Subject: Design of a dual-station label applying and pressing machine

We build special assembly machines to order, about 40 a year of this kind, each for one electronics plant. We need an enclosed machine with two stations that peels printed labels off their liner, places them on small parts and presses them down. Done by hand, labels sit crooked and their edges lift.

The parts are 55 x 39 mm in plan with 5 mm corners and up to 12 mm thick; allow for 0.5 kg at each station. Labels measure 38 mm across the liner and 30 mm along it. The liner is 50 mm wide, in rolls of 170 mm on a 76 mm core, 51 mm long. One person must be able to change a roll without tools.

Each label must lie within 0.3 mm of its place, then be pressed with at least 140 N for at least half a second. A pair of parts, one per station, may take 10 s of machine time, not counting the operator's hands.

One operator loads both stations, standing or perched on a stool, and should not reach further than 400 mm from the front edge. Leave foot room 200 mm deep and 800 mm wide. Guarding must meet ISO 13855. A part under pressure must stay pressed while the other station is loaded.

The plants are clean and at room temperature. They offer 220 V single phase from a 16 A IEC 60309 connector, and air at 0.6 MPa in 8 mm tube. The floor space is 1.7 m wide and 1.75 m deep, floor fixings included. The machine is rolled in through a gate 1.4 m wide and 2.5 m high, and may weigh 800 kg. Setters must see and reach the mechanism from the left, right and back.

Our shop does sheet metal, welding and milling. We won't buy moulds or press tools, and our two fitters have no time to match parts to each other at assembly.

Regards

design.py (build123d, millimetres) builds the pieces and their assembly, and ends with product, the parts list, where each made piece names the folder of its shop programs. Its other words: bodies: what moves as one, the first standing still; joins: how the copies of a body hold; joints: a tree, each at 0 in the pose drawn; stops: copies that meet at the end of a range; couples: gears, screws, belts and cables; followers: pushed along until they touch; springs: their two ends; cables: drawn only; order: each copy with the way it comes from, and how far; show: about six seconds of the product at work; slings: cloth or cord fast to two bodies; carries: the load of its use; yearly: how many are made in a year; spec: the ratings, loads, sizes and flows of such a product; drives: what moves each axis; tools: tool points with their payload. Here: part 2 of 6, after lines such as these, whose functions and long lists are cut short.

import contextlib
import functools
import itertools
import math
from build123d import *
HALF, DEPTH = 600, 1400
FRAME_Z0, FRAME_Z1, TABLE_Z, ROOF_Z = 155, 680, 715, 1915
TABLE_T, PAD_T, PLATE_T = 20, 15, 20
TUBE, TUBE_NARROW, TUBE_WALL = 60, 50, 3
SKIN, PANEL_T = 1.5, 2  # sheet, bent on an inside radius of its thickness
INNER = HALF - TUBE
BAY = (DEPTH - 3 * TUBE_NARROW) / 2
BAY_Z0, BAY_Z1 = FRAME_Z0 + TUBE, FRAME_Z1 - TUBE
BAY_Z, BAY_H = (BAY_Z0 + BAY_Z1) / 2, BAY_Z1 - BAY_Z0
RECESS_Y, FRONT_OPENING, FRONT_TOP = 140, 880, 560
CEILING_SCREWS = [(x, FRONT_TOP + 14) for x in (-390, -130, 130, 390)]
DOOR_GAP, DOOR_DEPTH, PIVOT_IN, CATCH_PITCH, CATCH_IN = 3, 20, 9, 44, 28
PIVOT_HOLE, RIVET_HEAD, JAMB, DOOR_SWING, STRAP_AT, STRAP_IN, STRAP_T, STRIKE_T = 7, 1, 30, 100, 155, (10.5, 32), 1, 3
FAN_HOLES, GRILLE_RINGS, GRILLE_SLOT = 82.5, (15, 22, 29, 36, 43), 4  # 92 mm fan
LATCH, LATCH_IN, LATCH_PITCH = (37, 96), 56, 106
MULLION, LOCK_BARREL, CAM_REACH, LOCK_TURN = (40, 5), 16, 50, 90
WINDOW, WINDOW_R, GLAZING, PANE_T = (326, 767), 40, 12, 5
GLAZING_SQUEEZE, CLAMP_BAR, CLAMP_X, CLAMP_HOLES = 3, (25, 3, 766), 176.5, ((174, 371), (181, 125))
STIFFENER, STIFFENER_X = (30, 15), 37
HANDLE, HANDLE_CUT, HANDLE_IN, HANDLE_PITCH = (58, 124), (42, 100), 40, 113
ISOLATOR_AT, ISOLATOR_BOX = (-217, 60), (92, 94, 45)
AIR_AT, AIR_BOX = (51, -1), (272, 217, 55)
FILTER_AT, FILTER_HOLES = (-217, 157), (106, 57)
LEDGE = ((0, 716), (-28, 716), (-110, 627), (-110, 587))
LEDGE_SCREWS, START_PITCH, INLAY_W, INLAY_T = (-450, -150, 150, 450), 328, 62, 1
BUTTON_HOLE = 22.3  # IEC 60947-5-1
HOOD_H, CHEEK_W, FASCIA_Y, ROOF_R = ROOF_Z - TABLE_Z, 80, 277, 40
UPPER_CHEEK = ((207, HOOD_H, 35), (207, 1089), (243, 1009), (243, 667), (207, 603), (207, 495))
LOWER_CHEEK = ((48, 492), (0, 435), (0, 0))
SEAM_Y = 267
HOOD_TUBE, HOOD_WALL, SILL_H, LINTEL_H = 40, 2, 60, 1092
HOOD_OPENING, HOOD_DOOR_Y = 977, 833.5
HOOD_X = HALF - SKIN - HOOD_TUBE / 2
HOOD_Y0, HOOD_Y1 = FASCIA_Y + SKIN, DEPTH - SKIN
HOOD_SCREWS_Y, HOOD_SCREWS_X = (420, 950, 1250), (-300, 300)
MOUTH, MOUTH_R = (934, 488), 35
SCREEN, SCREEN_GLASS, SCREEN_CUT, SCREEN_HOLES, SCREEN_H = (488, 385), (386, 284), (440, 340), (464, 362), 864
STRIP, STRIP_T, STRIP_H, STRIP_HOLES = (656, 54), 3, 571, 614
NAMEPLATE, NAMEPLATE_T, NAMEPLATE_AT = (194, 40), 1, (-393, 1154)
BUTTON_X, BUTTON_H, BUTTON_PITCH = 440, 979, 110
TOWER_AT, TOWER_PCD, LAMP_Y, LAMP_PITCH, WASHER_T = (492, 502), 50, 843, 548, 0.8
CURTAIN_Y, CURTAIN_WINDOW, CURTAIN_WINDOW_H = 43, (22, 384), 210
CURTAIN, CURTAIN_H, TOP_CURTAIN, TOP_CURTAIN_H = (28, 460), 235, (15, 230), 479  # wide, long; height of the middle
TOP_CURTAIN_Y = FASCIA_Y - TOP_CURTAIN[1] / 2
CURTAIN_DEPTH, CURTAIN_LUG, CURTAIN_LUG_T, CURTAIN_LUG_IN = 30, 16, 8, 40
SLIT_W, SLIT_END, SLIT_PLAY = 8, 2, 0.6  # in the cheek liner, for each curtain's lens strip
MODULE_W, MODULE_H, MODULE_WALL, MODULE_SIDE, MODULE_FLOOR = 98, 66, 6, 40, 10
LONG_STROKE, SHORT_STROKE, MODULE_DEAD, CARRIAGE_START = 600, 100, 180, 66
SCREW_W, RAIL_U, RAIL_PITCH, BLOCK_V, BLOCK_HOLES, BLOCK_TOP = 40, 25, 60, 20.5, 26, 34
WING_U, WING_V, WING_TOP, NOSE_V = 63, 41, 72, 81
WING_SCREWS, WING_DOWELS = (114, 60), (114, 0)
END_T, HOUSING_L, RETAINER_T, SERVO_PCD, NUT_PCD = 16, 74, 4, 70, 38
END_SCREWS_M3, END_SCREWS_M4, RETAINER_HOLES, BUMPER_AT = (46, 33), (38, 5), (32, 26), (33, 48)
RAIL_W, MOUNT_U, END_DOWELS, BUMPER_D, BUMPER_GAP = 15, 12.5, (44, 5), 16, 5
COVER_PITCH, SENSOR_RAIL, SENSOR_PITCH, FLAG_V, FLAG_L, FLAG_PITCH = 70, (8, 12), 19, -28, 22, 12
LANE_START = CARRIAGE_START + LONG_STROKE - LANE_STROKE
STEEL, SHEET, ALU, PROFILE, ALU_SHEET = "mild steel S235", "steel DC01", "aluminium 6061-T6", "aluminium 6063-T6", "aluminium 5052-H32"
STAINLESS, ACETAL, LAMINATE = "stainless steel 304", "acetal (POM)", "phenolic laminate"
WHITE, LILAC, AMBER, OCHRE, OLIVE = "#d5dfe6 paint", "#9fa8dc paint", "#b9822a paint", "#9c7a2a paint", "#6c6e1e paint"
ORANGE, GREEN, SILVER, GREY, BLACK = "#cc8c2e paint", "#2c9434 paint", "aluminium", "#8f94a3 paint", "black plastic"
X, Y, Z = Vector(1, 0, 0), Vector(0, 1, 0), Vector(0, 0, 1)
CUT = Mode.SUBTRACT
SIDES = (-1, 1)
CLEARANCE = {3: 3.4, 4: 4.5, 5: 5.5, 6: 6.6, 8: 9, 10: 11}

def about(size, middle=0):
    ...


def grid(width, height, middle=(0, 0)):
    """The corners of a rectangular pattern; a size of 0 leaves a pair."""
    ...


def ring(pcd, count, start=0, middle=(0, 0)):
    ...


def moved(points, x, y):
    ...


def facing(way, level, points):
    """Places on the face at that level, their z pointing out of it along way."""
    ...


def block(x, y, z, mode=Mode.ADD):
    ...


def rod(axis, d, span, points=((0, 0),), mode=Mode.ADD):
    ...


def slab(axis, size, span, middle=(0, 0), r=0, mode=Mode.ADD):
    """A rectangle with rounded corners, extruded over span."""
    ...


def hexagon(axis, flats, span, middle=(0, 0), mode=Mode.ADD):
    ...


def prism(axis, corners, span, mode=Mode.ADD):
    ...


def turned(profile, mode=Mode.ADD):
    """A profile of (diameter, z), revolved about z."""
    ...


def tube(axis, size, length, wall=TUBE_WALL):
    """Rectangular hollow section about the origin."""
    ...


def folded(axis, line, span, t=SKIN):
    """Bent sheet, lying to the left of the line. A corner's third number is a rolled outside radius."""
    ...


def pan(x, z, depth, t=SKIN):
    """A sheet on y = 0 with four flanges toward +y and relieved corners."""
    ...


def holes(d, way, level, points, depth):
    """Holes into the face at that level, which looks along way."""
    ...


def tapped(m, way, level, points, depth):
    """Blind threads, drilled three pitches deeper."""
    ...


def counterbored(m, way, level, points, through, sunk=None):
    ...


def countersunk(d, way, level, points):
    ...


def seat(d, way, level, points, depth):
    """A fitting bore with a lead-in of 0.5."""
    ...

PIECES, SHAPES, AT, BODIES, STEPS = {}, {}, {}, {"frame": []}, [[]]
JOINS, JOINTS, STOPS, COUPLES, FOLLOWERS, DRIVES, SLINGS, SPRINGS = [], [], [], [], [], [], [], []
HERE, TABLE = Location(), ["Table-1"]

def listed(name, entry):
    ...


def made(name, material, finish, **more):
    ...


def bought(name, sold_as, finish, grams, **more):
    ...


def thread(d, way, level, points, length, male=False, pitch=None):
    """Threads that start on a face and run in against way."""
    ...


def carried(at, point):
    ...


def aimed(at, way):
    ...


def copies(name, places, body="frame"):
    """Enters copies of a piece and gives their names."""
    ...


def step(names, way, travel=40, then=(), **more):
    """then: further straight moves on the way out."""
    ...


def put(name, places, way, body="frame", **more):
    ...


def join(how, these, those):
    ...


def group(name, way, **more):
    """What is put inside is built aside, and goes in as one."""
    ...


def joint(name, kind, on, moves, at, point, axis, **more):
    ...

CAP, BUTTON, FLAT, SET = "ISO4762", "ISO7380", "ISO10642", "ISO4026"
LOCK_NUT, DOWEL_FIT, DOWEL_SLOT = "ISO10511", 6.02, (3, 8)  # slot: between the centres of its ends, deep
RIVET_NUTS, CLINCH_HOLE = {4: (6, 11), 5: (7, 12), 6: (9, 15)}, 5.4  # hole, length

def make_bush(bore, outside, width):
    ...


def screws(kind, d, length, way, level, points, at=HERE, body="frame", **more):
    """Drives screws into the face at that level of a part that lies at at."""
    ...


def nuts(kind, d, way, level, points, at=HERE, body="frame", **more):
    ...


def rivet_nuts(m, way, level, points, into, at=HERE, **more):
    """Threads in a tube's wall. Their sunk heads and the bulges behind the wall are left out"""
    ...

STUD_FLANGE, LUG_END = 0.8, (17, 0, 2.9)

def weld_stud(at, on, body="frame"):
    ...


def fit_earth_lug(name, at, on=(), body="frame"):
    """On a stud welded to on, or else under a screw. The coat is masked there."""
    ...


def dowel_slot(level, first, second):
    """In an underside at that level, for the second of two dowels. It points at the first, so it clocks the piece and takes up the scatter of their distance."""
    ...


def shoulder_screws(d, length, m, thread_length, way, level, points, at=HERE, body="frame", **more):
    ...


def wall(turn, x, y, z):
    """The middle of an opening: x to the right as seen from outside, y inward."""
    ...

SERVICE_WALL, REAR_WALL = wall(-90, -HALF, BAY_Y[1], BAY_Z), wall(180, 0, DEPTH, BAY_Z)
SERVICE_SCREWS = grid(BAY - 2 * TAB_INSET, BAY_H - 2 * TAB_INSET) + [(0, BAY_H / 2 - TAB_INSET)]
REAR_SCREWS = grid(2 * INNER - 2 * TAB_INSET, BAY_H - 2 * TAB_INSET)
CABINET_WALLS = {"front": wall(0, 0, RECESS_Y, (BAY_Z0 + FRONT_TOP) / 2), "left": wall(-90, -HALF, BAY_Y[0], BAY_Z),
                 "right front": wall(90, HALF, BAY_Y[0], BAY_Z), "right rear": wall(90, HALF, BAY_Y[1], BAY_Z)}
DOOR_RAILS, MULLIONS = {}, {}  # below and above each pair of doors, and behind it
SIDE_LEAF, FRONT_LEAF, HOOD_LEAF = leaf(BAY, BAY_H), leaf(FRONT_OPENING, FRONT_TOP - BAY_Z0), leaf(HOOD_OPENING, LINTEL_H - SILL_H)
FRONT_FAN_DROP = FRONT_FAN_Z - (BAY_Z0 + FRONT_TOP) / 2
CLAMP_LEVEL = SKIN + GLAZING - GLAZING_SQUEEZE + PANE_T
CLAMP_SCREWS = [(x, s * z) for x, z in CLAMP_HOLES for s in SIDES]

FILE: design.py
@bought("Rivet nut", "blind rivet nut M5, flat head", "zinc steel", 2, threads=thread(5, Z, RIVET_HEAD, [(0, 0)], 12))
def make_rivet_nut():
    with BuildPart() as nut:
        turned([(5, RIVET_HEAD - 12), (PIVOT_HOLE, RIVET_HEAD - 12), (PIVOT_HOLE, 0), (9, 0), (9, RIVET_HEAD), (5, RIVET_HEAD)])
    return nut.part


@bought("Thrust washer", "nylon spacer 6.2 x 12 x 2", "white plastic", 1, material="PA6")
def make_thrust_washer():
    return make_bush(6.2, 12, DOOR_GAP - RIVET_HEAD)


@made("Door strike", STEEL, WHITE)
def make_door_strike():
    with BuildPart() as strike:
        block(about(26), (DOOR_DEPTH - STRIKE_T, DOOR_DEPTH), (0, 10))
    return strike.part


# A strap from the door's upper flange to the rail above comes taut before the door can lever on its own edge
STRAP_ENDS = [Vector(STRAP_AT - PIVOT_IN, y - PIVOT_IN) for y in STRAP_IN]
STRAP_L = (STRAP_ENDS[0].rotate(Axis.Z, -DOOR_SWING) - STRAP_ENDS[1]).length
STRAP_LEVELS = (-DOOR_GAP - SKIN, 0)


@bought("Door strap", f"nylon check strap 12 x 1, eyes {STRAP_L:.0f} apart", BLACK, 4, material="PA6", flexible=True)
def make_door_strap():
    (door_y, rail_y), (door_z, rail_z) = STRAP_IN, (z - STUD_FLANGE for z in STRAP_LEVELS)
    low = (door_z + rail_z + rail_y - door_y - STRAP_L) / 2 - 3
    with BuildPart() as strap:
        folded(X, [(rail_y + 6, rail_z), (rail_y - 7, rail_z), (rail_y - 7, low), (door_y + 7, low), (door_y + 7, door_z), (door_y - 6, door_z)], about(12), STRAP_T)
        holes(4.2, Z, 0, [(0, y) for y in STRAP_IN], 10)
    return strap.part


FAN_DOORS, DOOR_BONDS = {}, {}


def vented(unit):
    def fittings(at, width, level, body):
        put(unit, at * Pos(width / 2, SKIN, level), aimed(at, Y), body)
        if unit == "Cabinet fan":
            FAN_DOORS[body] = at, width, level
        screws(BUTTON, 4, 10, -Y, 0, grid(FAN_HOLES, FAN_HOLES, (width / 2, level)), at, body)
    return fittings


def fit_lock(at, body):
    """It goes into the hung door from inside. Gives its cam."""
    name = f"{body} lock"
    latch, cam = step(copies("Door latch", at, body) + copies("Lock cam", at, name), aimed(at, Y), 80, [400 * Z])
    screws(BUTTON, 3, 8, -Y, 0, grid(0, LATCH_PITCH), at, body)
    joint(name, "hinge", body, name, at, (0, DOOR_DEPTH, 0), Y, range=[0, LOCK_TURN], holds_by=[latch, cam])
    return cam


def glazed(at, width, level, body):
    door, inward, window = BODIES[body][:1], aimed(at, Y), at * Pos(width / 2, 0, level)
    edges = [window * Rot(0, turn, 0) for turn in (0, 180)]
    join("weld", put("Door stiffener", at * Pos(STIFFENER_X, SKIN + STIFFENER[1] / 2, 0), inward, body), door)
    join("weld", put("Weld bush", [edge * p for edge in edges for p in facing(Y, SKIN, CLAMP_SCREWS)], inward, body), door)
    join("glue", put("Glazing frame", window * Pos(0, SKIN, 0), inward, body), door)
    put("Window pane", window * Pos(0, CLAMP_LEVEL - PANE_T, 0), inward, body)
    for edge in edges:
        put("Glazing bar", edge * Pos(0, CLAMP_LEVEL, 0), inward, body)
        screws(BUTTON, 4, 10, Y, CLAMP_LEVEL + CLAMP_BAR[1], CLAMP_SCREWS, edge, body)
    put("Door handle", at * Pos(width - HANDLE_IN, 0, level), aimed(at, -Y), body)
    screws(BUTTON, 3, 5, Y, SKIN, grid(0, HANDLE_PITCH, (width - HANDLE_IN, level)), at, body)


def hang_doors(name, middle, size, pieces, fittings, level=0, way_out=()):
    """Two leaves, the second upside down, each on two shoulder screws. Cabinet doors are locked and earthed;
    hood doors are held by a magnet on the sill, with the guard switch, and one under the lintel. way_out: the stations that a hood door's screws come by."""
    (width, height), (below, above) = size, DOOR_RAILS[name]
    sill, outward, magnets = -height / 2 - DOOR_GAP, aimed(middle, -Y), []
    for piece, rail, turn in (("Door switch", below, 0), ("Door catch", above, 180)) if way_out else ():
        end = middle * Rot(0, turn, 0)
        rivet_nuts(4, Z, sill, grid(CATCH_PITCH, 0, (0, CATCH_IN)), rail, end)
        magnets += put(piece, end * Pos(0, CATCH_IN, sill), outward)
        screws(CAP, 4, 25, Z, sill + 14, grid(CATCH_PITCH, 0, (0, CATCH_IN)), end)
    for k, (s, piece) in enumerate(zip((1, -1), pieces)):
        body, edge = f"{name} door {k + 1}", middle * Pos(-s * (width + DOOR_GAP / 2), 0, 0)
        at, pivot, eyes = edge * Rot(0, 90 - 90 * s, 0), (s * PIVOT_IN, PIVOT_IN), [(s * STRAP_AT, y) for y in STRAP_IN]

        def from_inside(point, z, aside=30):
            stations = [carried(edge, (point[0] + s * along, point[1] + inward, z)) for along, inward in ((0, 0), (aside, 0), (aside, 70))]
            stations += [Vector(stations[-1].X, stations[-1].Y, way_out[0].Z), *way_out] if way_out else [stations[-1] + aimed(edge, X) * (110 * s)]
            return [b - a for a, b in zip(stations, stations[1:])]

        for end, rail in ((1, below), (-1, above)):
            join("crimp", put("Rivet nut", edge * facing(end * Z, end * sill, [pivot])[0], end * Z, travel=14), rail)
        put("Thrust washer", edge * Pos(*pivot, sill + RIVET_HEAD), outward)
        weld_stud(edge * facing(-Z, -sill, eyes[1:])[0], above)
        if not way_out:
            fit_earth_lug(f"{body} rail", edge * Pos(s * 75, 30, sill) * Rot(0, 0, 90 + 90 * s), below)
        with group(body, outward):
            door = put(piece, at, Z, body)
            weld_stud(edge * facing(-Z, STRAP_LEVELS[0] - sill, eyes[:1])[0], door, body)
            if way_out:
                strikes = join("weld", put("Door strike", [edge * Pos(s * (width - 18), 0, 0) * Rot(0, turn, 0) * Pos(0, 0, SKIN - height / 2) for turn in (0, 180)], -outward, body), door)
            else:
                fit_earth_lug(body, edge * facing(Y, SKIN, [(s * 40, sill + 70)])[0] * Rot(0, 0, -90), door, body)
                DOOR_BONDS[body] = outward
            fittings(at, width, s * level, body)
        for end in SIDES:
            shoulder_screws(6, 4, 5, 8, end * Z, end * (sill + RIVET_HEAD), [pivot], edge, then=from_inside(pivot, end * (sill + RIVET_HEAD + 14), 2 if way_out else 135))
        strap = copies("Door strap", edge * Pos(s * STRAP_AT, 0, -sill))
        STEPS[-1].append({"put": strap, "in_place": "threaded"})
        for eye, z, carrier in zip(eyes, STRAP_LEVELS, (body, "frame")):
            under = z - sill - STUD_FLANGE - STRAP_T
            nuts(LOCK_NUT, 4, -Z, under, [eye], edge, carrier, travel=12, then=from_inside(eye, under - 12))
        SLINGS.append([strap[0], "frame", body])
        if way_out:
            shut = {"holds_by": [strikes[0], magnets[0]]}
        else:
            shut = {"holds_by": [fit_lock(at * Pos(width - LATCH_IN, 0, s * level), body), *MULLIONS[name]], "after": {f"{body} lock": LOCK_TURN}}
        joint(body, "hinge", "frame", body, at, (PIVOT_IN, PIVOT_IN, 0), -Z, range=[0, DOOR_SWING], **shut)


def build_cabinet_doors():
    hang_doors("front", CABINET_WALLS["front"], FRONT_LEAF, ("Left front door", "Right front door"), vented("Cabinet fan"), FRONT_FAN_DROP)
    for name, unit in (("left", "Cabinet fan"), ("right front", "Exhaust filter"), ("right rear", "Exhaust filter")):
        hang_doors(name, CABINET_WALLS[name], SIDE_LEAF, ["Side door"] * 2, vented(unit))


def build_hood_doors():
    level, by_the_mouth = TABLE_Z + (SILL_H + LINTEL_H) / 2, [Vector(300, 380, z) for z in (1700, 1100)]
    for name, at in (("left hood", wall(-90, -HALF, HOOD_DOOR_Y, level)), ("right hood", wall(90, HALF, HOOD_DOOR_Y, level)), ("rear hood", wall(180, 0, DEPTH, level))):
        hang_doors(name, at, HOOD_LEAF, ["Hood door"] * 2, glazed, way_out=by_the_mouth)


# ================================================================ Service panel, rear panel and ledge
AIR_UNIT_AT, AIR_UNIT_HOLES = (-25, 22), (60, 0)
AIR_INLET, AIR_OUTLET, DUMP_LEAD = (22, 8), (-70, -60), (88, -86)  # holes in the pocket, from the air unit
SWITCH_PLACE, AIR_PLACE = (SERVICE_WALL * Pos(x, PANEL_T + box[2], z) * Rot(0, 0, 180) for (x, z), box in ((ISOLATOR_AT, ISOLATOR_BOX), (AIR_AT, AIR_BOX)))
AIR_UNIT_PLACE = AIR_PLACE * Pos(AIR_UNIT_AT[0], SKIN, AIR_UNIT_AT[1])
ISOLATOR_HOLES, MAINS_AT, PANEL_EARTH_AT, GROMMET_HOLE = (48, 48), (400, -110), (160, -150), 34
PANEL_GREY = "#b4c2cc paint"


@made("Service panel", SHEET, PANEL_GREY)
def make_service_panel():
    with BuildPart() as panel:
        slab(Y, (BAY - 4, BAY_H - 4), (0, PANEL_T), r=2)
        slab(Y, ISOLATOR_BOX[:2], (0, PANEL_T), ISOLATOR_AT, 1, CUT)
        slab(Y, AIR_BOX[:2], (0, PANEL_T), AIR_AT, 1, CUT)
        holes(CLEARANCE[5], -Y, 0, SERVICE_SCREWS, PANEL_T)
        holes(CLEARANCE[4], -Y, 0, grid(*FILTER_HOLES, FILTER_AT), PANEL_T)
    return panel.part


@made("Isolator pocket", SHEET, PANEL_GREY)
def make_isolator_pocket():
    width, height, depth = ISOLATOR_BOX
    with BuildPart() as pocket:
        pan(about(width + 2 * SKIN), about(height + 2 * SKIN), depth)
        holes(13, -Y, 0, [(0, 0)], SKIN)
        holes(CLEARANCE[4], -Y, 0, grid(*ISOLATOR_HOLES), SKIN)
    return pocket.part


@made("Air pocket", SHEET, PANEL_GREY)
def make_air_pocket():
    width, height, depth = AIR_BOX
    with BuildPart() as pocket:
        pan(about(width + 2 * SKIN), about(height + 2 * SKIN), depth)
        holes(GROMMET_HOLE, -Y, 0, moved([AIR_OUTLET, DUMP_LEAD], *AIR_UNIT_AT), SKIN)
        holes(GROMMET_HOLE, X, width / 2 + SKIN, moved([AIR_INLET], 7, AIR_UNIT_AT[1]), SKIN)
        holes(CLEARANCE[5], -Y, 0, grid(*AIR_UNIT_HOLES, AIR_UNIT_AT), SKIN)
    return pocket.part


@bought("Grommet", "membrane grommet for a 34 mm hole", BLACK, 6, material="rubber EPDM")
def make_grommet():
    with BuildPart() as grommet:
        turned([(12, -SKIN), (30, -SKIN - 2), (GROMMET_HOLE - 1, -SKIN - 2), (GROMMET_HOLE + 1.2, -SKIN), (GROMMET_HOLE, -SKIN), (GROMMET_HOLE, 0), (38, 0), (38, 1.5), (30, 1.5), (12, 0)])
    return grommet.part


ISOLATOR = "rotary main switch, 2 poles, 230 V 25 A"


@bought("Isolator", ISOLATOR, "#70747c plastic", 180, threads=thread(4, Y, 0, grid(*ISOLATOR_HOLES), 10) + thread(3, Y, 16, [(0, 0)], 8))
def make_isolator():
    with BuildPart() as switch:
        slab(Y, (62, 62), (-58, 0), r=3)
        holes(4, Y, 0, grid(*ISOLATOR_HOLES), 10)
        rod(Y, 8, (0, 16))
        holes(3, Y, 16, [(0, 0)], 8)
    return switch.part


@bought("Isolator knob", "red padlockable knob for rotary main switch", "#a81c20 plastic", 40, material="PA6")
def make_isolator_knob():
    with BuildPart() as knob:
        rod(Y, 76, (5, 18))
        slab(Y, (16, 76), (18, 40), r=7)
        holes(8.1, -Y, 5, [(0, 0)], 11)
        counterbored(3, Y, 40, [(0, 0)], 24, 20)
    return knob.part


AIR_UNIT = "air unit G1/4: dump valve 24 V, filter regulator, mist filter, pressure switch"


@bought("Air unit", AIR_UNIT, ORANGE, 650, threads=thread(5, -Y, 0, grid(*AIR_UNIT_HOLES), 8))
def make_air_unit():
    with BuildPart() as unit:
        for x in (25, -27):
            slab(Z, (48, 44), (-22, 30), (x, 22), 6)
            rod(Z, 40, (-88, -22), [(x, 22)])
            rod(Z, 10, (-98, -88), [(x, 22)])
        slab(Z, (32, 44), (-18, 24), (AIR_OUTLET[0], 22), 4)
        rod(X, 22, (AIR_OUTLET[0], 66), [(22, 8)])
        slab(X, (32, 36), (66, 92), (22, 8), 4)
        holes(5, -Y, 0, grid(*AIR_UNIT_HOLES), 8)
    return unit.part


@bought("Regulator knob", AIR_UNIT, "#3a3a40 plastic", 30)
def make_regulator_knob():
    with BuildPart() as knob:
        rod(Z, 40, (30, 44), [(25, 22)])
        rod(Z, 32, (44, 78), [(25, 22)])
    return knob.part


@bought("Pressure switch", AIR_UNIT, "#4a3cd0 plastic", 40)
def make_pressure_switch():
    with BuildPart() as switch:
        slab(Y, (32, 42), (44, 52), (-24, -1), 2)
    return switch.part


@bought("Pressure gauge", AIR_UNIT, "white plastic", 30)
def make_pressure_gauge():
    with BuildPart() as gauge:
        rod(Y, 28, (44, 52), [(AIR_OUTLET[0], 0)])
        holes(20, Y, 52, [(AIR_OUTLET[0], 0)], 1)
    return gauge.part


@bought("Air inlet", AIR_UNIT, "white plastic", 20)
def make_air_inlet():
    with BuildPart() as inlet:
        hexagon(X, 19, (92, 100), (22, 8))
        rod(X, 15, (100, 122), [(22, 8)])
        holes(8, X, 122, [(22, 8)], 18)  # for 8 mm tube
    return inlet.part


@bought("Line filter", "mains filter 250 V 16 A", "steel", 450, threads=thread(4, -Y, 0, grid(*FILTER_HOLES), 8))
def make_line_filter():
    with BuildPart() as box:
        slab(Y, (116, 66), (8, 46), r=3)
        rod(Y, 9, (0, 8), grid(*FILTER_HOLES))
        holes(4, -Y, 0, grid(*FILTER_HOLES), 8)
    return box.part


@made("Rear panel", SHEET, PANEL_GREY)
def make_rear_panel():
    with BuildPart() as panel:
        slab(Y, (2 * INNER - 4, BAY_H - 4), (0, PANEL_T), r=2)
        holes(CLEARANCE[5], -Y, 0, REAR_SCREWS, PANEL_T)
        holes(44, -Y, 0, [MAINS_AT], PANEL_T)
        holes(CLEARANCE[4], -Y, 0, grid(52, 52, MAINS_AT), PANEL_T)
    return panel.part


@bought("Mains inlet", "panel inlet IEC 60309, 230 V 16 A", "#2a5cc0 plastic", 130)
def make_mains_inlet():
    with BuildPart() as inlet:
        slab(Y, (66, 66), (-5, 0), r=5)
        rod(Y, 54, (-42, -5))
        rod(Y, 43, (0, 24))
        holes(47, -Y, -42, [(0, 0)], 34)
        rod(Y, 5.5, (-36, -8), ring(17.5, 3, 30))
        holes(CLEARANCE[4], -Y, -5, grid(52, 52), 5)
    return inlet.part

def build_panels():
    inward = aimed(SERVICE_WALL, Y)
    with group("service panel", -inward):
        panel = put("Service panel", SERVICE_WALL, Z)
        pocket = join("weld", put("Isolator pocket", SWITCH_PLACE, inward) + put("Air pocket", AIR_PLACE, inward), panel)[1:]
        fit_earth_lug("service panel", SERVICE_WALL * facing(Y, PANEL_T, [PANEL_EARTH_AT])[0], panel)
        join("snap", put("Grommet", [AIR_UNIT_PLACE * p for p in facing(Y, 0, [AIR_OUTLET, DUMP_LEAD])], -inward), pocket)
        beside = AIR_PLACE * facing(-X, AIR_BOX[0] / 2, moved([AIR_INLET], 7, AIR_UNIT_AT[1]))[0]
        join("snap", put("Grommet", beside, aimed(beside, Z)), pocket)
        put("Isolator", SWITCH_PLACE, inward)
        screws(BUTTON, 4, 10, Y, SKIN, grid(*ISOLATOR_HOLES), SWITCH_PLACE)
        put("Isolator knob", SWITCH_PLACE, -inward)
        screws(CAP, 3, 10, Y, 20, [(0, 0)], SWITCH_PLACE, travel=35)
        step([c for name in ("Air unit", "Regulator knob", "Pressure switch", "Pressure gauge", "Air inlet") for c in copies(name, AIR_UNIT_PLACE)], -inward)
        screws(BUTTON, 5, 8, -Y, -SKIN, grid(*AIR_UNIT_HOLES), AIR_UNIT_PLACE)
        put("Line filter", SERVICE_WALL * Pos(FILTER_AT[0], PANEL_T, FILTER_AT[1]), inward)
        screws(BUTTON, 4, 8, -Y, 0, grid(*FILTER_HOLES, FILTER_AT), SERVICE_WALL)
    screws(BUTTON, 5, 8, -Y, 0, SERVICE_SCREWS, SERVICE_WALL)
    with group("rear panel", Y):
        panel = put("Rear panel", REAR_WALL, Y)
        fit_earth_lug("rear panel", REAR_WALL * facing(Y, PANEL_T, [PANEL_EARTH_AT])[0], panel)
        put("Mains inlet", REAR_WALL * Pos(MAINS_AT[0], 0, MAINS_AT[1]), Y)
        screws(BUTTON, 4, 12, -Y, -5, grid(52, 52, MAINS_AT), REAR_WALL)
        nuts(LOCK_NUT, 4, Y, PANEL_T, grid(52, 52, MAINS_AT), REAR_WALL)
    screws(BUTTON, 5, 8, -Y, 0, REAR_SCREWS, REAR_WALL)


LEDGE_LINE = [(y, z - TABLE_Z) for y, z in LEDGE]
SLOPE = Vector(0, *LEDGE_LINE[1]) - Vector(0, *LEDGE_LINE[2])
ON_SLOPE = Location(Plane(Vector(0, *LEDGE_LINE[2]) + SLOPE / 2, X, X.cross(SLOPE)))
START_BUTTONS = [(k * START_PITCH, 0) for k in (-1, 0, 1)]
LEDGE_FLOOR, HANGER_Y = LEDGE_LINE[3][1], 70
HANGER_SCREWS = [(x, HANGER_Y) for x in LEDGE_SCREWS]


@made("Ledge", SHEET, WHITE)
def make_ledge():
    with BuildPart() as ledge:
        folded(X, LEDGE_LINE, about(2 * (HALF - SKIN)))
        with Locations(ON_SLOPE):
            holes(BUTTON_HOLE, Z, 0, START_BUTTONS, SKIN)
    return ledge.part


@made("Ledge tray", SHEET, WHITE)
def make_ledge_tray():
    under_rail = BAY_Z1 - TABLE_Z - SKIN
    with BuildPart() as tray:
        folded(X, [(LEDGE_LINE[3][0] + SKIN, LEDGE_FLOOR), (0, LEDGE_FLOOR), (0, under_rail), (TUBE_NARROW - 8, under_rail)], about(2 * (HALF - SKIN)))
        for s in SIDES:
            block((s * (INNER - 2), s * HALF), (-5, TUBE_NARROW), (LEDGE_FLOOR + 20, 0), CUT)
        holes(CLEARANCE[6], -Z, under_rail, [(x, TUBE_NARROW / 2) for x in LEDGE_SCREWS], SKIN)
    return tray.part


@made("Ledge hanger", SHEET, WHITE)
def make_ledge_hanger():
    with BuildPart() as hanger:
        folded(X, [(HANGER_Y + 10, -TABLE_T), (-2, -TABLE_T), (-2, LEDGE_LINE[0][1] - SKIN)], about(2 * (INNER - 2)))
        holes(CLEARANCE[6], Z, -TABLE_T, HANGER_SCREWS, SKIN)
    return hanger.part


CEILING_Z = BAY_Z1 - 2 * SKIN


@made("Recess ceiling", SHEET, WHITE)
def make_recess_ceiling():
    """Shuts the cabinet between the ledge's rail and the header over the front doors."""
    with BuildPart() as ceiling:
        folded(X, [(12, CEILING_Z), (RECESS_Y - SKIN, CEILING_Z), (RECESS_Y - SKIN, FRONT_TOP + 4)], about(2 * (INNER - 2)))
        for s in SIDES:
            block((s * (FRONT_OPENING / 2 - 2), s * INNER), (RECESS_Y - 5, RECESS_Y), (FRONT_TOP, BAY_Z1), CUT)
        holes(CLEARANCE[6], -Z, CEILING_Z, [(x, TUBE_NARROW / 2) for x in LEDGE_SCREWS], SKIN)
        holes(CLEARANCE[4], Y, RECESS_Y, CEILING_SCREWS, SKIN)
    return ceiling.part


@made("Ledge end", SHEET, WHITE)
def make_ledge_end():
    with BuildPart() as end:
        prism(X, [LEDGE_LINE[0], *[(*p, 2 * SKIN) for p in LEDGE_LINE[1:3]], LEDGE_LINE[3], (0, LEDGE_FLOOR)], about(SKIN))
    return end.part


@made("Ledge inlay", "acrylic", "#2a30dc plastic")
def make_ledge_inlay():
    with BuildPart() as inlay:
        slab(Z, (2 * HALF, INLAY_W), (0, INLAY_T))
        holes(BUTTON_HOLE, Z, INLAY_T, START_BUTTONS, INLAY_T)
    return inlay.part


BUTTON_THREAD = thread(22, Z, 0, [(0, 0)], 22, male=True, pitch=1.5)


def push_button(head, height):
    with BuildPart() as button:
        turned([(0, -22), (22, -22), (22, 0), (32, 0), (32, 8), (26, 9), (26, height - 10), (head, height - 9), (head, height, 3), (0, height)])
    return button.part


@bought("Start button", "green push button 22 mm, 24 V", "#3cd860 plastic", 25, threads=BUTTON_THREAD)
def make_start_button():
    with BuildPart() as button:
        turned([(0, -22), (22, -22), (22, 0), (34, 0), (34, 9, 2), (26, 9), (26, 12, 1.5), (0, 12)])
    return button.part


@bought("Green button", "green mushroom button 22 mm, 24 V", "#1cc42c plastic", 30, threads=BUTTON_THREAD)
def make_green_button():
    return push_button(33, 21)


@bought("Red button", "latching emergency stop 22 mm, 33 mm head, two channels", "#c4181c plastic", 35, threads=BUTTON_THREAD)
def make_red_button():
    return push_button(33, 21)


@bought("Emergency stop", "latching emergency stop 22 mm, two channels", "#c4181c plastic", 40, threads=BUTTON_THREAD)
def make_emergency_stop():
    return push_button(36, 32)


@bought("Contact block", "contact block with M22 ring nut, 24 V 3 A", BLACK, 30, threads=thread(22, -Z, 0, [(0, 0)], 20, pitch=1.5))
def make_contact_block():
    with BuildPart() as contact:
        rod(Z, 30, (0, 12))
        slab(Z, (30, 30), (12, 40), r=2)
        holes(22, -Z, 0, [(0, 0)], 21)
    return contact.part


def fit_button(name, at, panel):
    """at: on the outer face; panel: the thickness that the ring nut clamps."""
    put(name, at, aimed(at, Z))
    put("Contact block", at * Pos(0, 0, -panel) * Rot(180, 0, 0), aimed(at, -Z))


def build_ledge():
    at = Pos(0, 0, TABLE_Z)
    with group("ledge", -Y, travel=100):
        ledge = put("Ledge", at, Z)
        tray = join("weld", put("Ledge tray", at, -Z), ledge)
        join("weld", put("Ledge hanger", at, Y), ledge)
        for s in SIDES:
            join("weld", put("Ledge end", at * Pos(s * (HALF - SKIN / 2), 0, 0), s * X), ledge + tray)
        join("glue", put("Ledge inlay", at * ON_SLOPE, aimed(ON_SLOPE, Z)), ledge)  # an elastic bond of acrylic transfer tape, which lets the inlay grow on the steel
        for x, y in START_BUTTONS:
            place = at * ON_SLOPE * Pos(x, y, INLAY_T)
            put("Start button", place, aimed(place, Z))
            back = place * Pos(0, 0, -INLAY_T - SKIN) * Rot(180, 0, 0)
            put("Contact block", back, aimed(back, Z), travel=22, then=[(0, 60, 20), (0, 100, 0)])
    screws(BUTTON, 6, 10, -Z, TABLE_Z - TABLE_T - SKIN, HANGER_SCREWS, travel=160)
    put("Recess ceiling", HERE, -Z, travel=60, then=[-300 * Y])
    screws(BUTTON, 6, 16, -Z, CEILING_Z, [(x, TUBE_NARROW / 2) for x in LEDGE_SCREWS], travel=60)
    screws(BUTTON, 4, 10, -Y, RECESS_Y - SKIN, CEILING_SCREWS)


# ================================================================ Hood
HOOD_LENGTH, HOOD_MIDDLE, HOOD_SPAN = HOOD_Y1 - HOOD_Y0, (HOOD_Y0 + HOOD_Y1) / 2, 2 * HOOD_X - HOOD_TUBE
HOOD_PIVOT_SPAN, HOOD_FACE = HOOD_OPENING - 2 * (DOOR_GAP + PIVOT_IN), HOOD_TUBE / 2 + SKIN
BACK_H = LINTEL_H + HOOD_TUBE
FASCIA_BUTTONS = [("Red button", -BUTTON_X, BUTTON_H), *[(name, BUTTON_X, BUTTON_H - k * BUTTON_PITCH) for k, name in enumerate(("Green button", "Green button", "Emergency stop"))]]


def sill(length, doors, fixings, outer=1):
    """Along y, its outer face toward outer * x. The fixing screws go in through the upper holes."""
    with BuildPart() as rail:
        tube(Y, (HOOD_TUBE, SILL_H), length, HOOD_WALL)
        holes(PIVOT_HOLE, Z, SILL_H / 2, grid(0, HOOD_PIVOT_SPAN, (outer * (HOOD_FACE - PIVOT_IN), doors)), HOOD_WALL)
        holes(RIVET_NUTS[4][0], Z, SILL_H / 2, grid(0, CATCH_PITCH, (outer * (HOOD_FACE - CATCH_IN), doors)), HOOD_WALL)
        holes(16, Z, SILL_H / 2, [(0, y) for y in fixings], HOOD_WALL)
        holes(CLEARANCE[8], -Z, -SILL_H / 2, [(0, y) for y in fixings], HOOD_WALL)
    return rail.part


def lintel(length, doors, outer=1):
    with BuildPart() as rail:
        tube(Y, (HOOD_TUBE, HOOD_TUBE), length, HOOD_WALL)
        holes(PIVOT_HOLE, -Z, -HOOD_TUBE / 2, grid(0, HOOD_PIVOT_SPAN, (outer * (HOOD_FACE - PIVOT_IN), doors)), HOOD_WALL)
        holes(RIVET_NUTS[4][0], -Z, -HOOD_TUBE / 2, grid(0, CATCH_PITCH, (outer * (HOOD_FACE - CATCH_IN), doors)), HOOD_WALL)
    return rail.part


@made("Left sill", STEEL, WHITE)
def make_left_sill():
    return sill(HOOD_LENGTH, HOOD_DOOR_Y - HOOD_MIDDLE, [y - HOOD_MIDDLE for y in HOOD_SCREWS_Y], -1)


@made("Right sill", STEEL, WHITE)
def make_right_sill():
    return sill(HOOD_LENGTH, HOOD_DOOR_Y - HOOD_MIDDLE, [y - HOOD_MIDDLE for y in HOOD_SCREWS_Y])


@made("Rear sill", STEEL, WHITE)
def make_rear_sill():
    return sill(HOOD_SPAN, 0, HOOD_SCREWS_X)


@made("Left lintel", STEEL, WHITE)
def make_left_lintel():
    return lintel(HOOD_LENGTH, HOOD_DOOR_Y - HOOD_MIDDLE, -1)


@made("Right lintel", STEEL, WHITE)
def make_right_lintel():
    return lintel(HOOD_LENGTH, HOOD_DOOR_Y - HOOD_MIDDLE)


@made("Rear lintel", STEEL, WHITE)
def make_rear_lintel():
    return lintel(HOOD_SPAN, 0)


@made("Hood post", STEEL, WHITE)
def make_hood_post():
    with BuildPart() as post:
        tube(Z, (HOOD_TUBE, HOOD_TUBE), LINTEL_H - SILL_H, HOOD_WALL)
    return post.part


@made("Roof bow", STEEL, WHITE)
def make_roof_bow():
    with BuildPart() as bow:
        tube(X, (HOOD_TUBE, HOOD_TUBE), 2 * (HALF - SKIN), HOOD_WALL)
    return bow.part


def cheek_outline():
    """From the roof down to the table, through the seam between the two cheeks."""
    upper, lower = ([p if len(p) > 2 else (*p, 2 * SKIN) for p in line] for line in (UPPER_CHEEK, LOWER_CHEEK[:-1]))
    return [*upper, (SEAM_Y, UPPER_CHEEK[-1][1]), (SEAM_Y, LOWER_CHEEK[0][1]), *lower, LOWER_CHEEK[-1]]


@made("Hood side", SHEET, WHITE)
def make_hood_side():
    with BuildPart() as side:
        prism(X, [(DEPTH, 0), (DEPTH, HOOD_H, ROOF_R), *cheek_outline()], about(SKIN))
        block(about(SKIN), about(HOOD_OPENING, HOOD_DOOR_Y), (SILL_H, LINTEL_H), CUT)
    return side.part


CURTAIN_PLACES = {"Top light curtain": (TOP_CURTAIN, Pos(0, TOP_CURTAIN_Y, TOP_CURTAIN_H) * Rot(90, 0, 0)),
                  "Light curtain": (CURTAIN, Pos(0, CURTAIN_Y, CURTAIN_H))}


def curtain_screws(width, length):
    return grid(0, length - 2 * CURTAIN_LUG_IN, (-(width + CURTAIN_LUG) / 2, 0))


@made("Cheek liner", SHEET, WHITE)
def make_cheek_liner():
    with BuildPart() as liner:
        prism(X, [(HOOD_Y0, 0), (HOOD_Y0, HOOD_H - SKIN), (FASCIA_Y, HOOD_H - SKIN), (FASCIA_Y, HOOD_H), *cheek_outline()], about(SKIN))
        slab(X, CURTAIN_WINDOW, about(SKIN), (CURTAIN_Y, CURTAIN_WINDOW_H), 1, CUT)
        slab(X, (SLIT_W, CURTAIN[1] - 2 * SLIT_END), about(SKIN), (CURTAIN_Y, CURTAIN_H), 1, CUT)
        slab(X, (TOP_CURTAIN[1] - 2 * SLIT_END, SLIT_W), about(SKIN), (TOP_CURTAIN_Y, TOP_CURTAIN_H), 1, CUT)
        for size, place in CURTAIN_PLACES.values():
            with Locations(place):
                holes(CLEARANCE[4], X, SKIN / 2, curtain_screws(*size), SKIN)
    return liner.part


@made("Upper cheek", SHEET, WHITE)
def make_upper_cheek():
    with BuildPart() as cheek:
        folded(X, [(FASCIA_Y, HOOD_H), *UPPER_CHEEK, (SEAM_Y, UPPER_CHEEK[-1][1])], about(CHEEK_W - 2 * SKIN))
    return cheek.part


@made("Lower cheek", SHEET, WHITE)
def make_lower_cheek():
    with BuildPart() as cheek:
        folded(X, [(SEAM_Y, LOWER_CHEEK[0][1]), *LOWER_CHEEK], about(CHEEK_W - 2 * SKIN))
    return cheek.part


@made("Roof", SHEET, WHITE)
def make_roof():
    with BuildPart() as roof:
        folded(X, [(DEPTH, BACK_H - HOOD_H), (DEPTH, 0, ROOF_R), (FASCIA_Y, 0)], about(2 * (HALF - SKIN)))
        holes(CLEARANCE[4], Z, 0, ring(TOWER_PCD, 3, 90, TOWER_AT) + grid(LAMP_PITCH, 0, (0, LAMP_Y)), SKIN)
        holes(16, Z, 0, [TOWER_AT], SKIN)
    return roof.part


@made("Hood back", SHEET, WHITE)
def make_hood_back():
    with BuildPart() as back:
        block(about(2 * (HALF - SKIN)), (-SKIN, 0), (0, BACK_H))
        block(about(HOOD_OPENING), (-SKIN, 0), (SILL_H, LINTEL_H), CUT)
    return back.part


@made("Fascia", SHEET, WHITE)
def make_fascia():
    half, mouth, top = HALF - CHEEK_W, MOUTH[0] / 2, HOOD_H - SKIN
    with BuildPart() as fascia:
        prism(Y, [(-half, 0), (-mouth, 0), (-mouth, MOUTH[1], MOUTH_R), (mouth, MOUTH[1], MOUTH_R), (mouth, 0), (half, 0), (half, top), (-half, top)], (0, SKIN))
        slab(Y, SCREEN_CUT, (0, SKIN), (0, SCREEN_H), 2, CUT)
        holes(CLEARANCE[4], -Y, 0, grid(*SCREEN_HOLES, (0, SCREEN_H)), SKIN)
        holes(CLEARANCE[3], -Y, 0, grid(STRIP_HOLES, 0, (0, STRIP_H)), SKIN)
        holes(BUTTON_HOLE, -Y, 0, [b[1:] for b in FASCIA_BUTTONS], SKIN)
    return fascia.part


@made("Title strip", "acrylic", "#6670dc plastic")
def make_title_strip():
    with BuildPart() as strip:
        slab(Y, STRIP, (-STRIP_T, 0), r=1)
        holes(CLEARANCE[3], Y, 0, grid(STRIP_HOLES, 0), STRIP_T)
    return strip.part


@made("Nameplate", ALU_SHEET, "#8797a6 paint")
def make_nameplate():
    with BuildPart() as plate:
        slab(Y, NAMEPLATE, (-NAMEPLATE_T, 0), r=1)
    return plate.part


@bought("Legend plate", "yellow legend plate 66 mm for 22 mm buttons", "#c4c828 plastic", 4)
def make_legend_plate():
    return make_bush(BUTTON_HOLE, 66, 1)


PANEL_PC = "touch monitor 19 inch, panel mount, 24 V 30 W"


@bought("Screen bezel", PANEL_PC, "#566f98 paint", 4200, threads=thread(4, Y, 0, grid(*SCREEN_HOLES), 6))
def make_screen_bezel():
    with BuildPart() as bezel:
        slab(Y, SCREEN, (-8, 0), r=2)
        slab(Y, (SCREEN_CUT[0] - 2, SCREEN_CUT[1] - 2), (0, 45), r=4)
        slab(Y, SCREEN_GLASS, (-8, -4), mode=CUT)
        holes(4, Y, 0, grid(*SCREEN_HOLES), 6)
    return bezel.part


@bought("Screen glass", PANEL_PC, "#06060a plastic", 800)
def make_screen_glass():
    with BuildPart() as glass:
        slab(Y, SCREEN_GLASS, (-7, -4))
    return glass.part


TOWER = "signal tower 68 mm on a pole, with buzzer, 24 V 6 W"


@bought("Tower stem", TOWER, "#dcd6c8 plastic", 320, threads=thread(4, -Z, 0, ring(TOWER_PCD, 3, 90), 10))
def make_tower_stem():
    with BuildPart() as stem:
        turned([(0, -5), (15.8, -5), (15.8, 0), (68, 0), (68, 11, 3), (32, 13), (32, 50, 2), (23, 50), (23, 84), (34, 92), (38, 116), (68, 118, 3), (68, 143), (0, 143)])
        for z in (131, 138):
            turned([(65, z), (68, z), (68, z + 2.5), (65, z + 2.5)], CUT)
        rod(Z, 4, (131, 140.5), ring(69, 20), CUT)  # the buzzer's vents
        holes(4, -Z, 0, ring(TOWER_PCD, 3, 90), 10)
        holes(12, -Z, -5, [(0, 0)], 35)
    return stem.part


@bought("Tower green lens", TOWER, "#bcdc78 plastic", 110)
def make_tower_green_lens():
    with BuildPart() as lens:
        rod(Z, 68, (143, 232))
    return lens.part


@bought("Tower red lens", TOWER, "#c088ac plastic", 60)
def make_tower_red_lens():
    with BuildPart() as lens:
        rod(Z, 68, (232, 283))
        rod(Z, 4, (235, 280), ring(69, 20), CUT)
    return lens.part


@bought("Tower cap", TOWER, "#dce6cc plastic", 20)
def make_tower_cap():
    with BuildPart() as cap:
        turned([(0, 283), (68, 283), (68, 297, 5), (10, 299), (10, 297), (0, 297)])
    return cap.part


@bought("Work lamp", "LED bar 580 mm, 24 V 10 W", "white plastic", 350, threads=thread(4, Z, 0, grid(LAMP_PITCH, 0), 10))
def make_work_lamp():
    with BuildPart() as lamp:
        prism(X, [(-16, 0), (-16, -22, 10), (16, -22, 10), (16, 0)], about(580))
        holes(4, Z, 0, grid(LAMP_PITCH, 0), 10)
    return lamp.part


@listed("Washer M4", {"bought": "ISO7089 M4"})
def make_washer():
    return make_bush(4.3, 9, WASHER_T)


def curtain(width, length):
    """Its beams leave toward -x at a pitch of 10, the first and last 5 from its ends. The lens strip locates it in the liner's slit."""
    with BuildPart() as bar:
        slab(Z, (CURTAIN_DEPTH, width), about(length), (CURTAIN_DEPTH / 2, 0), 2)
        slab(X, (SLIT_W - SLIT_PLAY, length - 2 * SLIT_END - SLIT_PLAY), (-SKIN, 0), r=1)
        for middle in curtain_screws(width, length):
            slab(X, (CURTAIN_LUG, CURTAIN_LUG), (0, CURTAIN_LUG_T), middle)
        holes(4, -X, 0, curtain_screws(width, length), CURTAIN_LUG_T)
    return bar.part


CURTAIN_KIND = "type 4, resolution 14 mm, no blind zone, 10 ms, 24 V, aluminium case with side lugs"


@bought("Light curtain", f"safety light curtain {CURTAIN[1]} mm, {CURTAIN_KIND}", "#4c5260 paint", 520, threads=thread(4, -X, 0, curtain_screws(*CURTAIN), CURTAIN_LUG_T))
def make_light_curtain():
    return curtain(*CURTAIN)


@bought("Top light curtain", f"slim safety light curtain {TOP_CURTAIN[1]} mm, {CURTAIN_KIND}", WHITE, 150, threads=thread(4, -X, 0, curtain_screws(*TOP_CURTAIN), CURTAIN_LUG_T))
def make_top_light_curtain():
    return curtain(*TOP_CURTAIN)


def build_hood():
    at, rear_y, cheek_x = Pos(0, 0, TABLE_Z), HOOD_Y1 - HOOD_TUBE / 2, HALF - CHEEK_W / 2
    sills, lintels, posts, skins, liners = {}, {}, {}, {}, {}
    with group("hood", Z):
        for s, side in zip(SIDES, ("Left", "Right")):
            with group(f"{side.lower()} hood wall", s * X):
                sills[s] = put(f"{side} sill", at * Pos(s * HOOD_X, HOOD_MIDDLE, SILL_H / 2), Z)
                posts[s] = join("weld", put("Hood post", [at * Pos(s * HOOD_X, y, (SILL_H + LINTEL_H) / 2) for y in (HOOD_Y0 + HOOD_TUBE / 2, rear_y)], Z), sills[s])
                lintels[s] = join("weld", put(f"{side} lintel", at * Pos(s * HOOD_X, HOOD_MIDDLE, LINTEL_H + HOOD_TUBE / 2), Z), posts[s])
                skins[s] = join("weld", put("Hood side", at * Pos(s * (HALF - SKIN / 2), 0, 0), s * X), sills[s] + lintels[s] + posts[s])
                cheeks = join("weld", put("Upper cheek", at * Pos(s * cheek_x, 0, 0), -s * X) + put("Lower cheek", at * Pos(s * cheek_x, 0, 0), -s * X), skins[s])
                liners[s] = join("weld", put("Cheek liner", at * Pos(s * (HALF - CHEEK_W + SKIN / 2), 0, 0), -s * X), cheeks)
        rear = join("weld", put("Rear sill", at * Pos(0, rear_y, SILL_H / 2) * Rot(0, 0, 90), Y), sills[-1] + sills[1])
        rear += join("weld", put("Rear lintel", at * Pos(0, rear_y, LINTEL_H + HOOD_TUBE / 2) * Rot(0, 0, 90), Y), lintels[-1] + lintels[1])
        DOOR_RAILS.update({"left hood": (sills[-1], lintels[-1]), "right hood": (sills[1], lintels[1]), "rear hood": (rear[:1], rear[1:])})
        bows = join("weld", put("Roof bow", [at * Pos(0, y, HOOD_H - SKIN - HOOD_TUBE / 2) for y in (HOOD_Y0 + HOOD_TUBE / 2, LAMP_Y + 60)], Z), skins[-1] + skins[1])
        join("weld", put("Hood back", at * Pos(0, DEPTH, 0), Y), rear + skins[-1] + skins[1])
        front = at * Pos(0, FASCIA_Y, 0)
        fascia = join("weld", put("Fascia", front, -Y), liners[-1] + liners[1] + bows[:1])
        join("weld", put("Roof", Pos(0, 0, ROOF_Z), Z), skins[-1] + skins[1] + bows + fascia)
        fit_earth_lug("hood", at * facing(-X, HOOD_X - HOOD_TUBE / 2, [(390, 22)])[0], sills[1])
        bezel, glass = (copies(name, front * Pos(0, 0, SCREEN_H)) for name in ("Screen bezel", "Screen glass"))
        step(bezel + join("glue", glass, bezel), -Y, 60)
        screws(BUTTON, 4, 6, Y, SKIN, grid(*SCREEN_HOLES, (0, SCREEN_H)), front)
        put("Title strip", front * Pos(0, 0, STRIP_H), -Y)
        screws(BUTTON, 3, 8, -Y, -STRIP_T, grid(STRIP_HOLES, 0, (0, STRIP_H)), front)
        nuts("ISO4032", 3, Y, SKIN, grid(STRIP_HOLES, 0, (0, STRIP_H)), front)
        join("glue", put("Nameplate", front * Pos(NAMEPLATE_AT[0], 0, NAMEPLATE_AT[1]), -Y), fascia)
        for name, x, h in FASCIA_BUTTONS:
            place = front * facing(-Y, 0, [(x, h)])[0]
            put("Legend plate", place, -Y)
            fit_button(name, place * Pos(0, 0, 1), 1 + SKIN)
        step([c for name in ("Tower stem", "Tower green lens", "Tower red lens", "Tower cap") for c in copies(name, Pos(*TOWER_AT, ROOF_Z))], Z)
        screws(BUTTON, 4, 10, -Z, ROOF_Z - SKIN, ring(TOWER_PCD, 3, 90, TOWER_AT))
        put("Work lamp", Pos(0, LAMP_Y, ROOF_Z - SKIN), -Z)
        put("Washer M4", facing(Z, ROOF_Z, grid(LAMP_PITCH, 0, (0, LAMP_Y))), Z)
        screws(BUTTON, 4, 10, Z, ROOF_Z + WASHER_T, grid(LAMP_PITCH, 0, (0, LAMP_Y)))
        # The two senders stand in opposite cheeks, so that neither shines into the other's receiver
        for s, (name, (size, on_liner)) in itertools.product(SIDES, CURTAIN_PLACES.items()):
            place = at * Pos(s * (HALF - CHEEK_W + SKIN), 0, 0) * on_liner * Rot(0, 90 - 90 * s, 0)
            put(name, place, s * X, travel=2 * SKIN, then=[-Z * LOWER_CHEEK[0][1]])
            screws(CAP, 4, 8, -X, -SKIN, curtain_screws(*size), place)
    for row in (HOOD_SCREWS[:3], HOOD_SCREWS[3:6], HOOD_SCREWS[6:]):
        screws(CAP, 8, 16, Z, TABLE_Z + HOOD_WALL, row, travel=SILL_H + 40)


HOOD_SCREWS = [(s * HOOD_X, y) for s in SIDES for y in HOOD_SCREWS_Y] + [(x, HOOD_Y1 - HOOD_TUBE / 2) for x in HOOD_SCREWS_X]


# ================================================================ Screw module, shared by both shuttles, X and Z
LONG, SHORT = LONG_STROKE + MODULE_DEAD, SHORT_STROKE + MODULE_DEAD
ON_SCREW = [(0, SCREW_W)]
END_M3, END_M4 = grid(2 * END_SCREWS_M3[0], 0, (0, END_SCREWS_M3[1])), grid(2 * END_SCREWS_M4[0], 0, (0, END_SCREWS_M4[1]))
BLOCK_SCREWS = [(s * RAIL_U + u, v) for s in SIDES for u, v in grid(BLOCK_HOLES, 2 * BLOCK_V)]
NUT_SCREWS, SERVO_SCREWS = ring(NUT_PCD, 4, 45, ON_SCREW[0]), ring(SERVO_PCD, 4, 45, ON_SCREW[0])
FLAG_SCREWS, SENSOR_W = grid(FLAG_PITCH, 0, (FLAG_V, 50)), SENSOR_RAIL[1] / 2
CARRIAGE_TOP, MODULE_RIDGE, SHAFT_FLAT = 59, MODULE_FLOOR + 2, 0.5
END_PINS, BUMPERS = grid(END_DOWELS[0], 0, (0, END_DOWELS[1])), grid(2 * BUMPER_AT[0], 0, (0, BUMPER_AT[1]))


def rail_holes(length):
    count = int((length - 40) // RAIL_PITCH) + 1
    return [length / 2 + (k - (count - 1) / 2) * RAIL_PITCH for k in range(count)]


def mount_holes(length):
    """Between the ball screw and the rails, where a key reaches them once the cover is off."""
    return [(s * MOUNT_U, v) for v in ((60, 220, 390, 560, 720) if length == LONG else (70, 180, 250)) for s in SIDES]


def mount_dowels(length):
    """The first stands in a hole of the base, the second in a slot."""
    return [(0, 90), (0, length - 60)]


def sensor_places(length, start=CARRIAGE_START):
    """The flag meets the outer two beams 2 past the module's stroke, before the bumpers. The middle one is home;
    where the working stroke starts further back, it lies 2 before that start and is the near limit too; the first is then met only if the bumpers' spacers are lost."""
    first, stroke, past = CARRIAGE_START + FLAG_V, length - MODULE_DEAD, FLAG_L / 2 + 2
    return first - past, max(first + FLAG_L, start + FLAG_V - past), first + stroke + past


def sensor_rail_screws(length):
    return [(v, SENSOR_W) for v in ((100, 360, 600) if length == LONG else (90, 120))]


def base_section(stock=0):
    """stock: what the extrusion has more on its underside, the rails' seats and the ridge that the rails lie against."""
    half, inside, ridge, floor = MODULE_W / 2, MODULE_W / 2 - MODULE_WALL, RAIL_U - RAIL_W / 2 + stock, MODULE_FLOOR + stock
    right = [(half, -stock), (half, MODULE_SIDE), (inside, MODULE_SIDE), (inside, floor), (ridge, floor), (ridge, MODULE_RIDGE)]
    return right + [(-u, w) for u, w in right[::-1]]


def module_base(length):
    with BuildPart() as base:
        prism(Y, base_section(), (0, length))
        holes(4, Z, MODULE_FLOOR, [(s * RAIL_U, v) for s in SIDES for v in rail_holes(length)], MODULE_FLOOR)
        counterbored(4, Z, MODULE_RIDGE, mount_holes(length), MODULE_RIDGE)
        holes(DOWEL_FIT, -Z, 0, mount_dowels(length)[:1], DOWEL_SLOT[1])
        dowel_slot(0, *mount_dowels(length))
        for way, level in ((-Y, 0), (Y, length)):
            tapped(3, way, level, END_M3, 9)
            tapped(4, way, level, END_M4, 10)
            holes(5, way, level, END_PINS, 9)
        tapped(3, -X, -MODULE_W / 2, sensor_rail_screws(length), 9)
    return base.part


@made("Long base", PROFILE, ORANGE)
def make_long_base():
    return module_base(LONG)


@made("Short base", PROFILE, ORANGE)
def make_short_base():
    return module_base(SHORT)


def module_cover(length):
    top, half = MODULE_H + SKIN, MODULE_W / 2
    with BuildPart() as cover:
        folded(Y, [(half, top - 9), (half, top), (-half, top), (-half, top - 9)], (1, length - 1))
        block(about(MODULE_W - 8), (-END_T, length + END_T), (MODULE_H, top))
        holes(CLEARANCE[3], Z, top, grid(COVER_PITCH, length + END_T, (0, length / 2)), SKIN)
    return cover.part


@made("Long cover", ALU_SHEET, "#c4ccd0 paint")
def make_long_cover():
    return module_cover(LONG)


@made("Short cover", ALU_SHEET, "#c4ccd0 paint")
def make_short_cover():
    return module_cover(SHORT)


def sensor_rail(length, fixings, sensors):
    with BuildPart() as rail:
        block((-SENSOR_RAIL[0], 0), (8, length), (0, SENSOR_RAIL[1]))
        holes(CLEARANCE[3], -X, -SENSOR_RAIL[0], fixings, SENSOR_RAIL[0])
        holes(3, -X, -SENSOR_RAIL[0], [p for v in sensors for p in grid(SENSOR_PITCH, 0, (v, SENSOR_W))], SENSOR_RAIL[0])
    return rail.part


@made("Long sensor rail", PROFILE, SILVER)
def make_long_sensor_rail():
    return sensor_rail(LONG - 110, sensor_rail_screws(LONG), sorted({*sensor_places(LONG), *sensor_places(LONG, LANE_START)}))


@made("Short sensor rail", PROFILE, SILVER)
def make_short_sensor_rail():
    return sensor_rail(SHORT - 110, sensor_rail_screws(SHORT), sensor_places(SHORT))


@made("End block", ALU, ORANGE)
def make_end_block():
    with BuildPart() as end:
        block(about(MODULE_W), (-END_T, 0), (0, MODULE_H))
        seat(25.98, Y, 0, ON_SCREW, 9)  # N7
        holes(20, Y, 0, ON_SCREW, END_T)
        for u, w in END_M3:
            slab(Y, (16, 7), (-END_T, 4 - END_T), (u + math.copysign(4.5, u), w), 3.4, CUT)
        for u, w in END_M4:
            slab(Y, (9, 18), (-END_T, 4 - END_T), (u, w - 4.5), 4.4, CUT)
        holes(CLEARANCE[3], Y, 0, END_M3, END_T)
        holes(CLEARANCE[4], Y, 0, END_M4, END_T)
        holes(5.02, Y, 0, END_PINS, END_T)
        tapped(4, Y, 0, BUMPERS, 8)
        tapped(3, Z, MODULE_H, grid(COVER_PITCH, 0, (0, -END_T / 2)), 8)
    return end.part


@bought("Bearing plug", "rubber end cover 20 x 4", "#b87c28 plastic", 2, material="rubber NBR")
def make_bearing_plug():
    with BuildPart() as plug:
        rod(Y, 20.3, (2 - END_T, 6 - END_T), ON_SCREW)
    return plug.part

@made("Drive housing", ALU, ORANGE)
def make_drive_housing():
    with BuildPart() as housing:
        block(about(MODULE_W), (0, END_T + 1), (0, MODULE_H))
        block(about(62), (END_T + 1, HOUSING_L), (0, 72))
        seat(28, -Y, 0, ON_SCREW, 15.96)  # shallower than the pair, so that the retainer clamps it
        holes(23, -Y, 0, ON_SCREW, 20)
        seat(50, Y, HOUSING_L, ON_SCREW, HOUSING_L - 20)  # pilot of a 60 mm servo flange
        tapped(5, Y, HOUSING_L, SERVO_SCREWS, 11)
        holes(CLEARANCE[3], -Y, 0, END_M3, END_T + 1)
        holes(CLEARANCE[4], -Y, 0, END_M4, END_T + 1)
        holes(5.02, -Y, 0, END_PINS, 9)
        tapped(3, -Y, 0, grid(*RETAINER_HOLES, ON_SCREW[0]), 8)
        tapped(4, -Y, 0, BUMPERS, 8)
        tapped(3, Z, MODULE_H, grid(COVER_PITCH, 0, (0, END_T / 2)), 8)
        holes(8, Z, 72, [(0, 36), (0, 56)], 10)  # reach the coupling's screws
    return housing.part


@made("Bearing retainer", STEEL, "blackened steel")
def make_bearing_retainer():
    with BuildPart() as retainer:
        slab(Y, (42, 36), (-RETAINER_T, 0), r=3)
        holes(23, Y, 0, [(0, 0)], RETAINER_T)
        holes(CLEARANCE[3], Y, 0, grid(*RETAINER_HOLES), RETAINER_T)
        countersunk(6.8, -Y, -RETAINER_T, grid(*RETAINER_HOLES))
    return retainer.part


@made("Carriage", ALU, SILVER)
def make_carriage():
    body = MODULE_W / 2 - MODULE_WALL - 1
    with BuildPart() as carriage:
        plan = [(WING_U, -WING_V), (WING_U, WING_V), (body, WING_V, 8.5), (body, NOSE_V)]
        prism(Z, plan + [(-p[0], *p[1:]) for p in plan[::-1]], (MODULE_SIDE + 2, WING_TOP))
        block(about(MODULE_W + 4), (-WING_V, NOSE_V), (CARRIAGE_TOP, WING_TOP), CUT)
        for s in SIDES:  # the cover's skirts run in these
            block((s * (body + 2), s * (MODULE_W / 2 + 2)), (-WING_V, NOSE_V), (CARRIAGE_TOP - 3, CARRIAGE_TOP), CUT)
        block(about(2 * body), (-WING_V, NOSE_V), (BLOCK_TOP, MODULE_SIDE + 2))
        block(about(34), (WING_V + 1, NOSE_V), (20, BLOCK_TOP))
        slab(Z, (17, 100), (BLOCK_TOP, 49), (0, WING_V - 50), 8.4, CUT)
        seat(28, Y, NOSE_V, ON_SCREW, 51)
        tapped(5, Y, NOSE_V, NUT_SCREWS, 12)
        counterbored(4, Z, CARRIAGE_TOP, BLOCK_SCREWS, CARRIAGE_TOP - BLOCK_TOP)
        tapped(5, Z, WING_TOP, grid(*WING_SCREWS), 12)
        holes(5, Z, WING_TOP, grid(*WING_DOWELS), 10)
        tapped(3, -X, -WING_U, FLAG_SCREWS, 8)
    return carriage.part


@made("Sensor flag", STAINLESS, "stainless steel")
def make_sensor_flag():
    with BuildPart() as flag:
        slab(X, (FLAG_L, 40), (-SKIN, 0), (FLAG_V, 36), 2)
        holes(CLEARANCE[3], X, 0, FLAG_SCREWS, SKIN)
    return flag.part


@bought("Fork sensor", "optical slot sensor 5 mm, 24 V", "#4a4a52 plastic", 8)
def make_fork_sensor():
    with BuildPart() as sensor:
        block((-4, 0), about(26), (1, 11))
        block((-13.5, 0), about(12), (1, 22))
        block(about(5, -6.75), about(12), (13, 22), CUT)
        holes(CLEARANCE[3], X, 0, grid(SENSOR_PITCH, 0, (0, SENSOR_W)), 4)
    return sensor.part


# A pair meets the carriage 5 past each end of its stroke. The pair at the motor can give 9 before the nut's screws reach the retainer
BUMPER_L = CARRIAGE_START - WING_V - BUMPER_GAP, MODULE_DEAD - CARRIAGE_START - NOSE_V - BUMPER_GAP


def bumper(length):
    with BuildPart() as buffer:
        turned([(0, -6), (4, -6), (4, 0), (BUMPER_D, 0), (BUMPER_D, length, 2), (0, length)])
    return buffer.part


@bought("Bumper", f"urethane bumper {BUMPER_D} x {BUMPER_L[0]}, 90 Shore A, with M4 stud", "#c8b830 plastic", 7, threads=thread(4, Z, 0, [(0, 0)], 6, male=True))
def make_bumper():
    return bumper(BUMPER_L[0])


@bought("Long bumper", f"urethane bumper {BUMPER_D} x {BUMPER_L[1]}, 90 Shore A, with M4 stud", "#c8b830 plastic", 9, threads=thread(4, Z, 0, [(0, 0)], 6, male=True))
def make_long_bumper():
    return bumper(BUMPER_L[1])


BUMPER_SETBACK = LANE_START - CARRIAGE_START


@made("Bumper spacer", STEEL, "blackened steel", threads=thread(4, Z, 0, [(0, 0)], 6, male=True) + thread(4, Z, BUMPER_SETBACK, [(0, 0)], 8))
def make_bumper_spacer():
    """It sets a shuttle's front bumper back to the near end of the working stroke."""
    with BuildPart() as spacer:
        turned([(0, -6), (4, -6), (4, 0), (BUMPER_D, 0), (BUMPER_D, BUMPER_SETBACK), (0, BUMPER_SETBACK)])
        tapped(4, Z, BUMPER_SETBACK, [(0, 0)], 8)
    return spacer.part


GUIDE = "profile rail guide 15 with short blocks, EGH15SA"


def guide_rail(length):
    with BuildPart() as rail:
        block(about(RAIL_W), (10, length - 10), (0, 12.5))
        for s in SIDES:
            block((s * 6, s * 7.5), (10, length - 10), (6.5, 9.5), CUT)
        holes(CLEARANCE[4], Z, 12.5, [(0, v) for v in rail_holes(length)], 12.5)
        holes(7.5, Z, 12.5, [(0, v) for v in rail_holes(length)], 5.3)
    return rail.part
